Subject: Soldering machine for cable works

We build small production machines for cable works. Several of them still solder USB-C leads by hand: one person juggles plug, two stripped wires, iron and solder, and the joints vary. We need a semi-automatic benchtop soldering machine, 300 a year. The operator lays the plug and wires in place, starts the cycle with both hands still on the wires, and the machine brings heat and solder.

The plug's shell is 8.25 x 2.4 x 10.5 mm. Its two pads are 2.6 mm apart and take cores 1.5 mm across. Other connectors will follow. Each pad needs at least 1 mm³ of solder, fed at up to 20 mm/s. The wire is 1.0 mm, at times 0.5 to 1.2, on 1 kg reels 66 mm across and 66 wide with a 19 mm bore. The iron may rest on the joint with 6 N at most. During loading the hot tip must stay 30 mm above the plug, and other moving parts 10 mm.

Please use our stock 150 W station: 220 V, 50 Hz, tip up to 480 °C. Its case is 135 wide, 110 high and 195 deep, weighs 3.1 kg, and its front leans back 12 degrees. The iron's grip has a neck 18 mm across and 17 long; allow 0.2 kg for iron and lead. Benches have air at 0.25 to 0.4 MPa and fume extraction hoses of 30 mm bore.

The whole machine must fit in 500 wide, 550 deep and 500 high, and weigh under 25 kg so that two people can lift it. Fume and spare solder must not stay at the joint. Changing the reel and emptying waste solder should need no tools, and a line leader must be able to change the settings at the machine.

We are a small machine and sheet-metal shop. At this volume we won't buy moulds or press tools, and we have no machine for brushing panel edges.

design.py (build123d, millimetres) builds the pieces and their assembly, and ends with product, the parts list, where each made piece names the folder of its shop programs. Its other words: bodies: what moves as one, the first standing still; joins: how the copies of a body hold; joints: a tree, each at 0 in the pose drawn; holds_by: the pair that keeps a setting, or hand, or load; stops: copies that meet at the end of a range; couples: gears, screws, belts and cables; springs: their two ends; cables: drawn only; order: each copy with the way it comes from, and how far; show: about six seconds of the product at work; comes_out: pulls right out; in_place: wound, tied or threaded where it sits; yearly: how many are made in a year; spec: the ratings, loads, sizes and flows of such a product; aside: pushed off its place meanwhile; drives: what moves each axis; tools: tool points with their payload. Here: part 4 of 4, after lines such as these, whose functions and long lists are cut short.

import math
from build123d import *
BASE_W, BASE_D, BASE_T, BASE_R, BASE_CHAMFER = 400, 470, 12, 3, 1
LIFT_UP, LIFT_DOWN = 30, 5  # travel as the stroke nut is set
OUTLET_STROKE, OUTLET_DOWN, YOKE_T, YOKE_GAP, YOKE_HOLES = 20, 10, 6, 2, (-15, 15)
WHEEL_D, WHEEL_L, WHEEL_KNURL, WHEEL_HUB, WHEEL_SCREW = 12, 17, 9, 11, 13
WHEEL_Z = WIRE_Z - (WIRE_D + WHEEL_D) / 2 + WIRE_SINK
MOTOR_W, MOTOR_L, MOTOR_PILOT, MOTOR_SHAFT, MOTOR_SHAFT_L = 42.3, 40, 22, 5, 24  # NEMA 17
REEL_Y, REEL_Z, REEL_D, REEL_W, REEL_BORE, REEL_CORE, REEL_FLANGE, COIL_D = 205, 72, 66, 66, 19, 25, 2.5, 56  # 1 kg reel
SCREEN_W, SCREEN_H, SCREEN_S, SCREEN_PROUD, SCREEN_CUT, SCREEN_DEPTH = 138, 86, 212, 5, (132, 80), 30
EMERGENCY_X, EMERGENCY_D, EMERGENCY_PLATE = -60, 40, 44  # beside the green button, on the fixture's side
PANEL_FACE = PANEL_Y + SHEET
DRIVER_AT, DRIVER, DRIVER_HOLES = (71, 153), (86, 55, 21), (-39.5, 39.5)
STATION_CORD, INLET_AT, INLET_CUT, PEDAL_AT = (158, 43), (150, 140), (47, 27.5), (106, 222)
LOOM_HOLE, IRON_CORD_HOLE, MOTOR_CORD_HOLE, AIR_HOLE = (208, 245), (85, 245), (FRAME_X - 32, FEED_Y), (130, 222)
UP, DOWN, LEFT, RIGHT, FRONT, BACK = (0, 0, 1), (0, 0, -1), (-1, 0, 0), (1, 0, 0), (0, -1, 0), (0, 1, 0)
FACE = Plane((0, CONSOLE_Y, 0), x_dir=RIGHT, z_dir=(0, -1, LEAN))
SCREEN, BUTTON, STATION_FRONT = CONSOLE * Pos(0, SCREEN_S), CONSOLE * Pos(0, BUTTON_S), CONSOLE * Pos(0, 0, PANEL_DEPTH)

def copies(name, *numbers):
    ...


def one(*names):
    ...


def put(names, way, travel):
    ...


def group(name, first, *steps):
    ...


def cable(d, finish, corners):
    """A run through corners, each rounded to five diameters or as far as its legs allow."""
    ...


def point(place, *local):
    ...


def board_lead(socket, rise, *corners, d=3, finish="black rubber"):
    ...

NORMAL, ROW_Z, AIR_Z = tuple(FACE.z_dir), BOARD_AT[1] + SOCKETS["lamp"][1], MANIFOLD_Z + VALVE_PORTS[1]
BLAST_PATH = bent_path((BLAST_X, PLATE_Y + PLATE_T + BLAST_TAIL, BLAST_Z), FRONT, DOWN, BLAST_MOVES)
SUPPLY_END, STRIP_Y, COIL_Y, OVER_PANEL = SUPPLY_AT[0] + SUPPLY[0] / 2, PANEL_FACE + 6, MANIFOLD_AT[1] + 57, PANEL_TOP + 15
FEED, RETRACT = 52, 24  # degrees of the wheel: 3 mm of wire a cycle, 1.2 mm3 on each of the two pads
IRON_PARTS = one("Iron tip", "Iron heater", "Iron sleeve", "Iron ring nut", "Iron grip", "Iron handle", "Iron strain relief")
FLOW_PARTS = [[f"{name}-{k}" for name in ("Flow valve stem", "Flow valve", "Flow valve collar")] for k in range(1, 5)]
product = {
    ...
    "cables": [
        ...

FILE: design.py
        cable(3, "black rubber", [point(BUTTON, *p) for p in ((-5, 0, -48), (-5, 0, -62), (EMERGENCY_X, 0, -62), (EMERGENCY_X, 0, -48))]),
        board_lead("screen", 206, (None, 206, OVER_PANEL), (None, 66, OVER_PANEL), point(SCREEN, 54, 0, -66), point(SCREEN, 54, 0, -SCREEN_DEPTH - 8), d=4),
        board_lead("driver", 214, (None, 214, DRIVER_AT[1] + 12), (None, PANEL_FACE + DRIVER[2] + 4, DRIVER_AT[1] + 12), d=3.5, finish="grey plastic"),
        board_lead("pedal", 200, (None, 200, 160), (128, 204, 160), (128, 204, PEDAL_AT[1]), (PEDAL_AT[0], 204, PEDAL_AT[1]), (PEDAL_AT[0], BASE_D / 2 - 14, PEDAL_AT[1])),
        cable(4, "black rubber", [(DRIVER_AT[0] - 21, PANEL_FACE + DRIVER[2] + 4, DRIVER_AT[1] + 12), (DRIVER_AT[0] - 21, 212, DRIVER_AT[1] + 12), (DRIVER_AT[0] - 21, LOOM_HOLE[0], 241),
                                  (MOTOR_CORD_HOLE[0], LOOM_HOLE[0], 241), (*MOTOR_CORD_HOLE, 241), (*MOTOR_CORD_HOLE, WHEEL_Z + MOTOR_W / 2 + 8)]),
    ],
    "order": [
        {"put": one("Base")},
        put(copies("Foot", 4), DOWN, 10), put(copies("Foot screw", 4), DOWN, 30),
        put(copies("Dowel", 4), UP, 20),
        put(one("Column"), UP, 20), put(copies("Column screw", 2), DOWN, 30), put(one("Rail end screw"), FRONT, 20),
        put(one("Rail", "Rail block") + copies("Block seal", 2), FRONT, 30), put(copies("Rail screw", 1, 3), FRONT, 30),
        {**put(["Rail screw-2"], FRONT, 30), "aside": {name: [0, 0, 28] for name in one("Rail block") + copies("Block seal", 2)}},
        put(one("Carriage plate"), FRONT, 20), put(copies("Carriage screw", 4), FRONT, 20),
        group("lift", one("Lift cylinder", "Lift cylinder cap", "Lift rod"), put(one("Stop washer"), UP, 80), put(one("Lift spring"), UP, 80),
              group("stroke stop", one("Stroke nut"), put(one("Lift collar"), UP, 30), put(one("Lift collar screw, thread lock"), FRONT, 10)), put(["@stroke stop"], UP, 70), put(["Rod lock nut-1"], UP, 20),
              put(["Rod lock nut-2"], DOWN, 20), put(one("Coupling"), DOWN, 20), put(FLOW_PARTS[0], RIGHT, 10), put(FLOW_PARTS[1], RIGHT, 10)),
        put(["@lift"], FRONT, 40), put(copies("Lift cylinder screw", 2), FRONT, 45),
        group("outlet slide", one("Outlet cylinder", "Outlet rods"), put(one("Needle bracket"), DOWN, 10), put(copies("Bracket screw", 2), DOWN, 20), put(FLOW_PARTS[2], LEFT, 10), put(FLOW_PARTS[3], LEFT, 10)),
        group("head", one("Head plate"), put(["@outlet slide"], BACK, 20), put(copies("Outlet cylinder screw", 2), BACK, 30),
              put(one("Fume pipe"), FRONT, 70), put(one("Fume pipe set screw"), UP, 15)),
        group("stop", one("Stop bolt"), put(one("Stop lock nut"), DOWN, 15)), put(["@stop"], UP, 15),
        {"put": ["@head"], "path": [[0, 0, 9], [0, -70, 0]]}, put(copies("Post screw", 2), DOWN, 25),
        group("brazed needle", one("Needle nozzle"), put(one("Solder needle"), FRONT, 25)),
        group("needle", one("Needle holder"), put(["@brazed needle"], FRONT, 15)), put(["@needle"], FRONT, 80), put(["Set screw-2"], LEFT, 10),
        put(one("Arm seat"), FRONT, 10), put(copies("Seat screw", 2), FRONT, 35),
        put(one("Iron arm"), UP, 10), put(copies("Arm washer", 2), UP, 10), put(copies("Arm screw", 2), UP, 35),
        put(IRON_PARTS, FRONT, 40), put(one("Clamp cap"), FRONT, 20), put(copies("Clamp screw", 2), FRONT, 25),
        put(one("Blast pipe"), FRONT, 30), put(["Set screw-1"], UP, 10), put(one("Blast throttle"), BACK, 20),
        put(["Hose clip-1"], BACK, 20), put(one("Fume hose"), BACK, 30), put(["Hose clip-2"], BACK, 20),
        group("dross trap", one("Dross box"), put(["Dross spigot-1"], FRONT, 30), put(one("Dross baffle"), BACK, 10), put(["Dross spigot-2"], BACK, 30)),
        put(["@dross trap"], BACK, 25), put(copies("Box screw", 2), UP, 20),
        group("feeder", one("Feeder frame"), put(one("Pivot nut"), LEFT, 10), put(one("Spring post"), RIGHT, 15), put(one("Post nut"), LEFT, 10),
              put(one("Feed motor", "Feed motor rotor"), LEFT, 30), put(copies("Motor screw", 4), RIGHT, 30), put(one("Feed wheel"), RIGHT, 25), put(one("Wheel set screw, thread lock"), UP, 10),
              put(["Guide nut-1"], RIGHT, 20), put(one("Inlet guide"), BACK, 35), put(["Guide nut-2"], RIGHT, 20), put(one("Outlet guide"), FRONT, 45), put(one("Guide tube fitting"), FRONT, 10), put(one("Pivot bush"), RIGHT, 25),
              group("pinch", one("Pinch lever"), put(one("Idler inner ring", "Idler outer ring"), RIGHT, 10), put(one("Idler screw"), RIGHT, 20), put(one("Gap lock nut"), UP, 10), put(one("Gap screw"), UP, 20)),
              put(["@pinch"], RIGHT, 30), put(["Feeder washer-1"], RIGHT, 20), put(one("Pivot screw"), RIGHT, 25),
              put(one("Pinch spring"), UP, 10), put(["Feeder washer-2"], UP, 10), put(one("Pressure screw, thread lock"), UP, 40)),
        put(["@feeder"], UP, 100), put(copies("Feeder screw", 2), UP, 20),
        group("reel stand", one("Reel post"), put(one("Reel spindle"), LEFT, 10), put(one("Spindle screw"), RIGHT, 30)), put(["@reel stand"], UP, 20), put(copies("Reel post screw", 2), UP, 20),
        group("left side", one("Left wall"), put(copies("Foot lip nut", 1, 2), UP, 10), put(copies("Back lip nut", 1, 2), FRONT, 10)),
        group("middle", one("Partition"), put(copies("Foot lip nut", 3, 4), UP, 10), put(copies("Back lip nut", 3, 4, 5), FRONT, 10)),
        group("right side", one("Right wall"), put(copies("Foot lip nut", 5, 6), UP, 10), put(copies("Back lip nut", 6, 7, 8), FRONT, 10), put(one("Earth stud"), RIGHT, 15)),
        group("cabinet", one("Hood floor"), put(["@left side"], LEFT, 30), put(["@middle"], RIGHT, 30), put(one("Hood"), UP, 110), put(one("Console"), UP, 30), put(["@right side"], RIGHT, 30),
              put(copies("Loom grommet", 2), RIGHT, 10), put(["Grommet-1"], DOWN, 10), put(["Grommet-2"], LEFT, 10),
              put(one("Slot grommet", "Lead slot grommet"), FRONT, 10), put(one("Lead grommet"), NORMAL, 10), put(one("Lead clip"), DOWN, 10),
              *[{"put": [name], "path": [[-40, 0, 0], [0, 60, 0]]} for name in one("Toothed washer", "Earth lug", "Earth nut")],
              put(one("Filter regulator"), LEFT, 20), {"put": copies("Regulator screw", 2), "path": [[30, 0, 0], [0, 60, 0]]},
              put(one("Lamp foot", "Lamp gooseneck", "Lamp head", "Lamp lens", "Lamp switch bezel", "Lamp switch"), UP, 15), put(one("Lamp washer"), DOWN, 15), put(one("Lamp nut"), DOWN, 15),
              put(one("Valve manifold") + copies("Solenoid valve", 3) + copies("Valve coil", 3), BACK, 150), put(copies("Manifold screw", 2), DOWN, 15),
              put(one("Touch screen", "Screen face", "Screen glass") + copies("Screen trim", 2), NORMAL, 45),
              put(copies("Screen clip", 1, 2), FACE.y_dir, 6), put(copies("Screen clip", 3, 4), -FACE.y_dir, 6), put(copies("Clip screw", 4), -FACE.z_dir, 25),
              put(one("Stop and start button", "Button cap"), NORMAL, 55), put(one("Emergency stop", "Emergency stop cap"), NORMAL, 55),
              put(copies("Button ring nut", 2), tuple(-FACE.z_dir), 50)),
        {"put": ["@cabinet"], "path": [[-17, 0, 0], [0, 0, 260]]}, put(copies("Large washer", 6), DOWN, 10), put(copies("Cabinet screw", 6), DOWN, 25),
        put(one("Soldering station", "Station panel", "Station display", "Station switch frame", "Station rocker", "Station plug", "Station plug boot") + copies("Station key", 3), FRONT, 200),
        put(copies("Large washer", 7, 8, 9, 10), DOWN, 10), put(copies("Station screw", 4), DOWN, 25),

        group("electrics", one("Electrical panel"), put(copies("Panel nut", 4), FRONT, 10), put(copies("Standoff", 6), FRONT, 15), put(one("Cord gland"), BACK, 15), put(one("Gland nut"), FRONT, 15),
              put(one("Power supply"), BACK, 15), put(copies("Supply screw", 2), FRONT, 15), put(one("Stepper driver", "Terminal strip"), BACK, 15), put(copies("Panel screw", 4), BACK, 30),
              put(one("Control board"), BACK, 20), put(copies("Board screw", 6), BACK, 20)),
        put(["@electrics"], BACK, 90), put(copies("Deck screw", 3), UP, 20),
        put(["Toothed washer-3"], UP, 10), put(["Earth lug-3"], UP, 10), put(one("Earth screw"), UP, 20),
        group("back", one("Back cover"), put(["Earth stud-2"], BACK, 15), *[put([f"{name}-2"], FRONT, 15) for name in ("Toothed washer", "Earth lug", "Earth nut")],
              put(one("Mains inlet", "Pedal socket"), BACK, 35), put(one("Pedal socket nut"), FRONT, 20)),
        put(["@back"], BACK, 40), put(copies("Cover screw", 8), BACK, 15),
        put(one("Solder reel", "Solder coil"), LEFT, 100), put(one("Reel collar"), LEFT, 30), put(one("Collar thumb screw"), UP, 15),
        {"put": one("Solder wire"), "in_place": "threaded"},
        put(one("Dross drawer"), LEFT, 160),
        group("fixture", one("Fixture foot"), put(one("Fixture nest"), UP, 10), put(copies("Nest screw", 2), DOWN, 45), put(one("Plug clip"), UP, 15), put(one("Plug clip screw"), BACK, 10)),
        put(["@fixture"], FRONT, 50), put(copies("Fixture screw", 2), UP, 25),
    ],
    "show": [
        {"move": {"iron lift": LIFT_UP}, "seconds": 0.8},
        {"light": True, "move": {"outlet lift": -OUTLET_DOWN}, "seconds": 0.7},
        {"move": {"iron lift": -LIFT_DOWN}, "seconds": 1},
        {"move": {"solder feed": FEED, "reel": FEED * WHEEL_D / COIL_D}, "seconds": 1, "steady": True},  # the wire pulls the reel round
        {"move": {"solder feed": FEED - RETRACT}, "seconds": 0.4},
        {"move": {"outlet lift": 0}, "seconds": 0.6},
        {"move": {"iron lift": LIFT_UP}, "seconds": 0.8},
        {"move": {"iron lift": 0}, "seconds": 0.7},
    ],
    "spec": {"size": [BASE_W, BASE_D, None], "grams": 20000, "volts": 220, "watts": 150, "hot": {"Iron tip-1": 480, "Iron heater-1": 480},
             "flows": [{"of": "air", "bar": 4, "in": tuple(BLAST_PATH @ 0.01), "out": tuple(BLAST_PATH @ 0.99), "bore": 2}]},
}
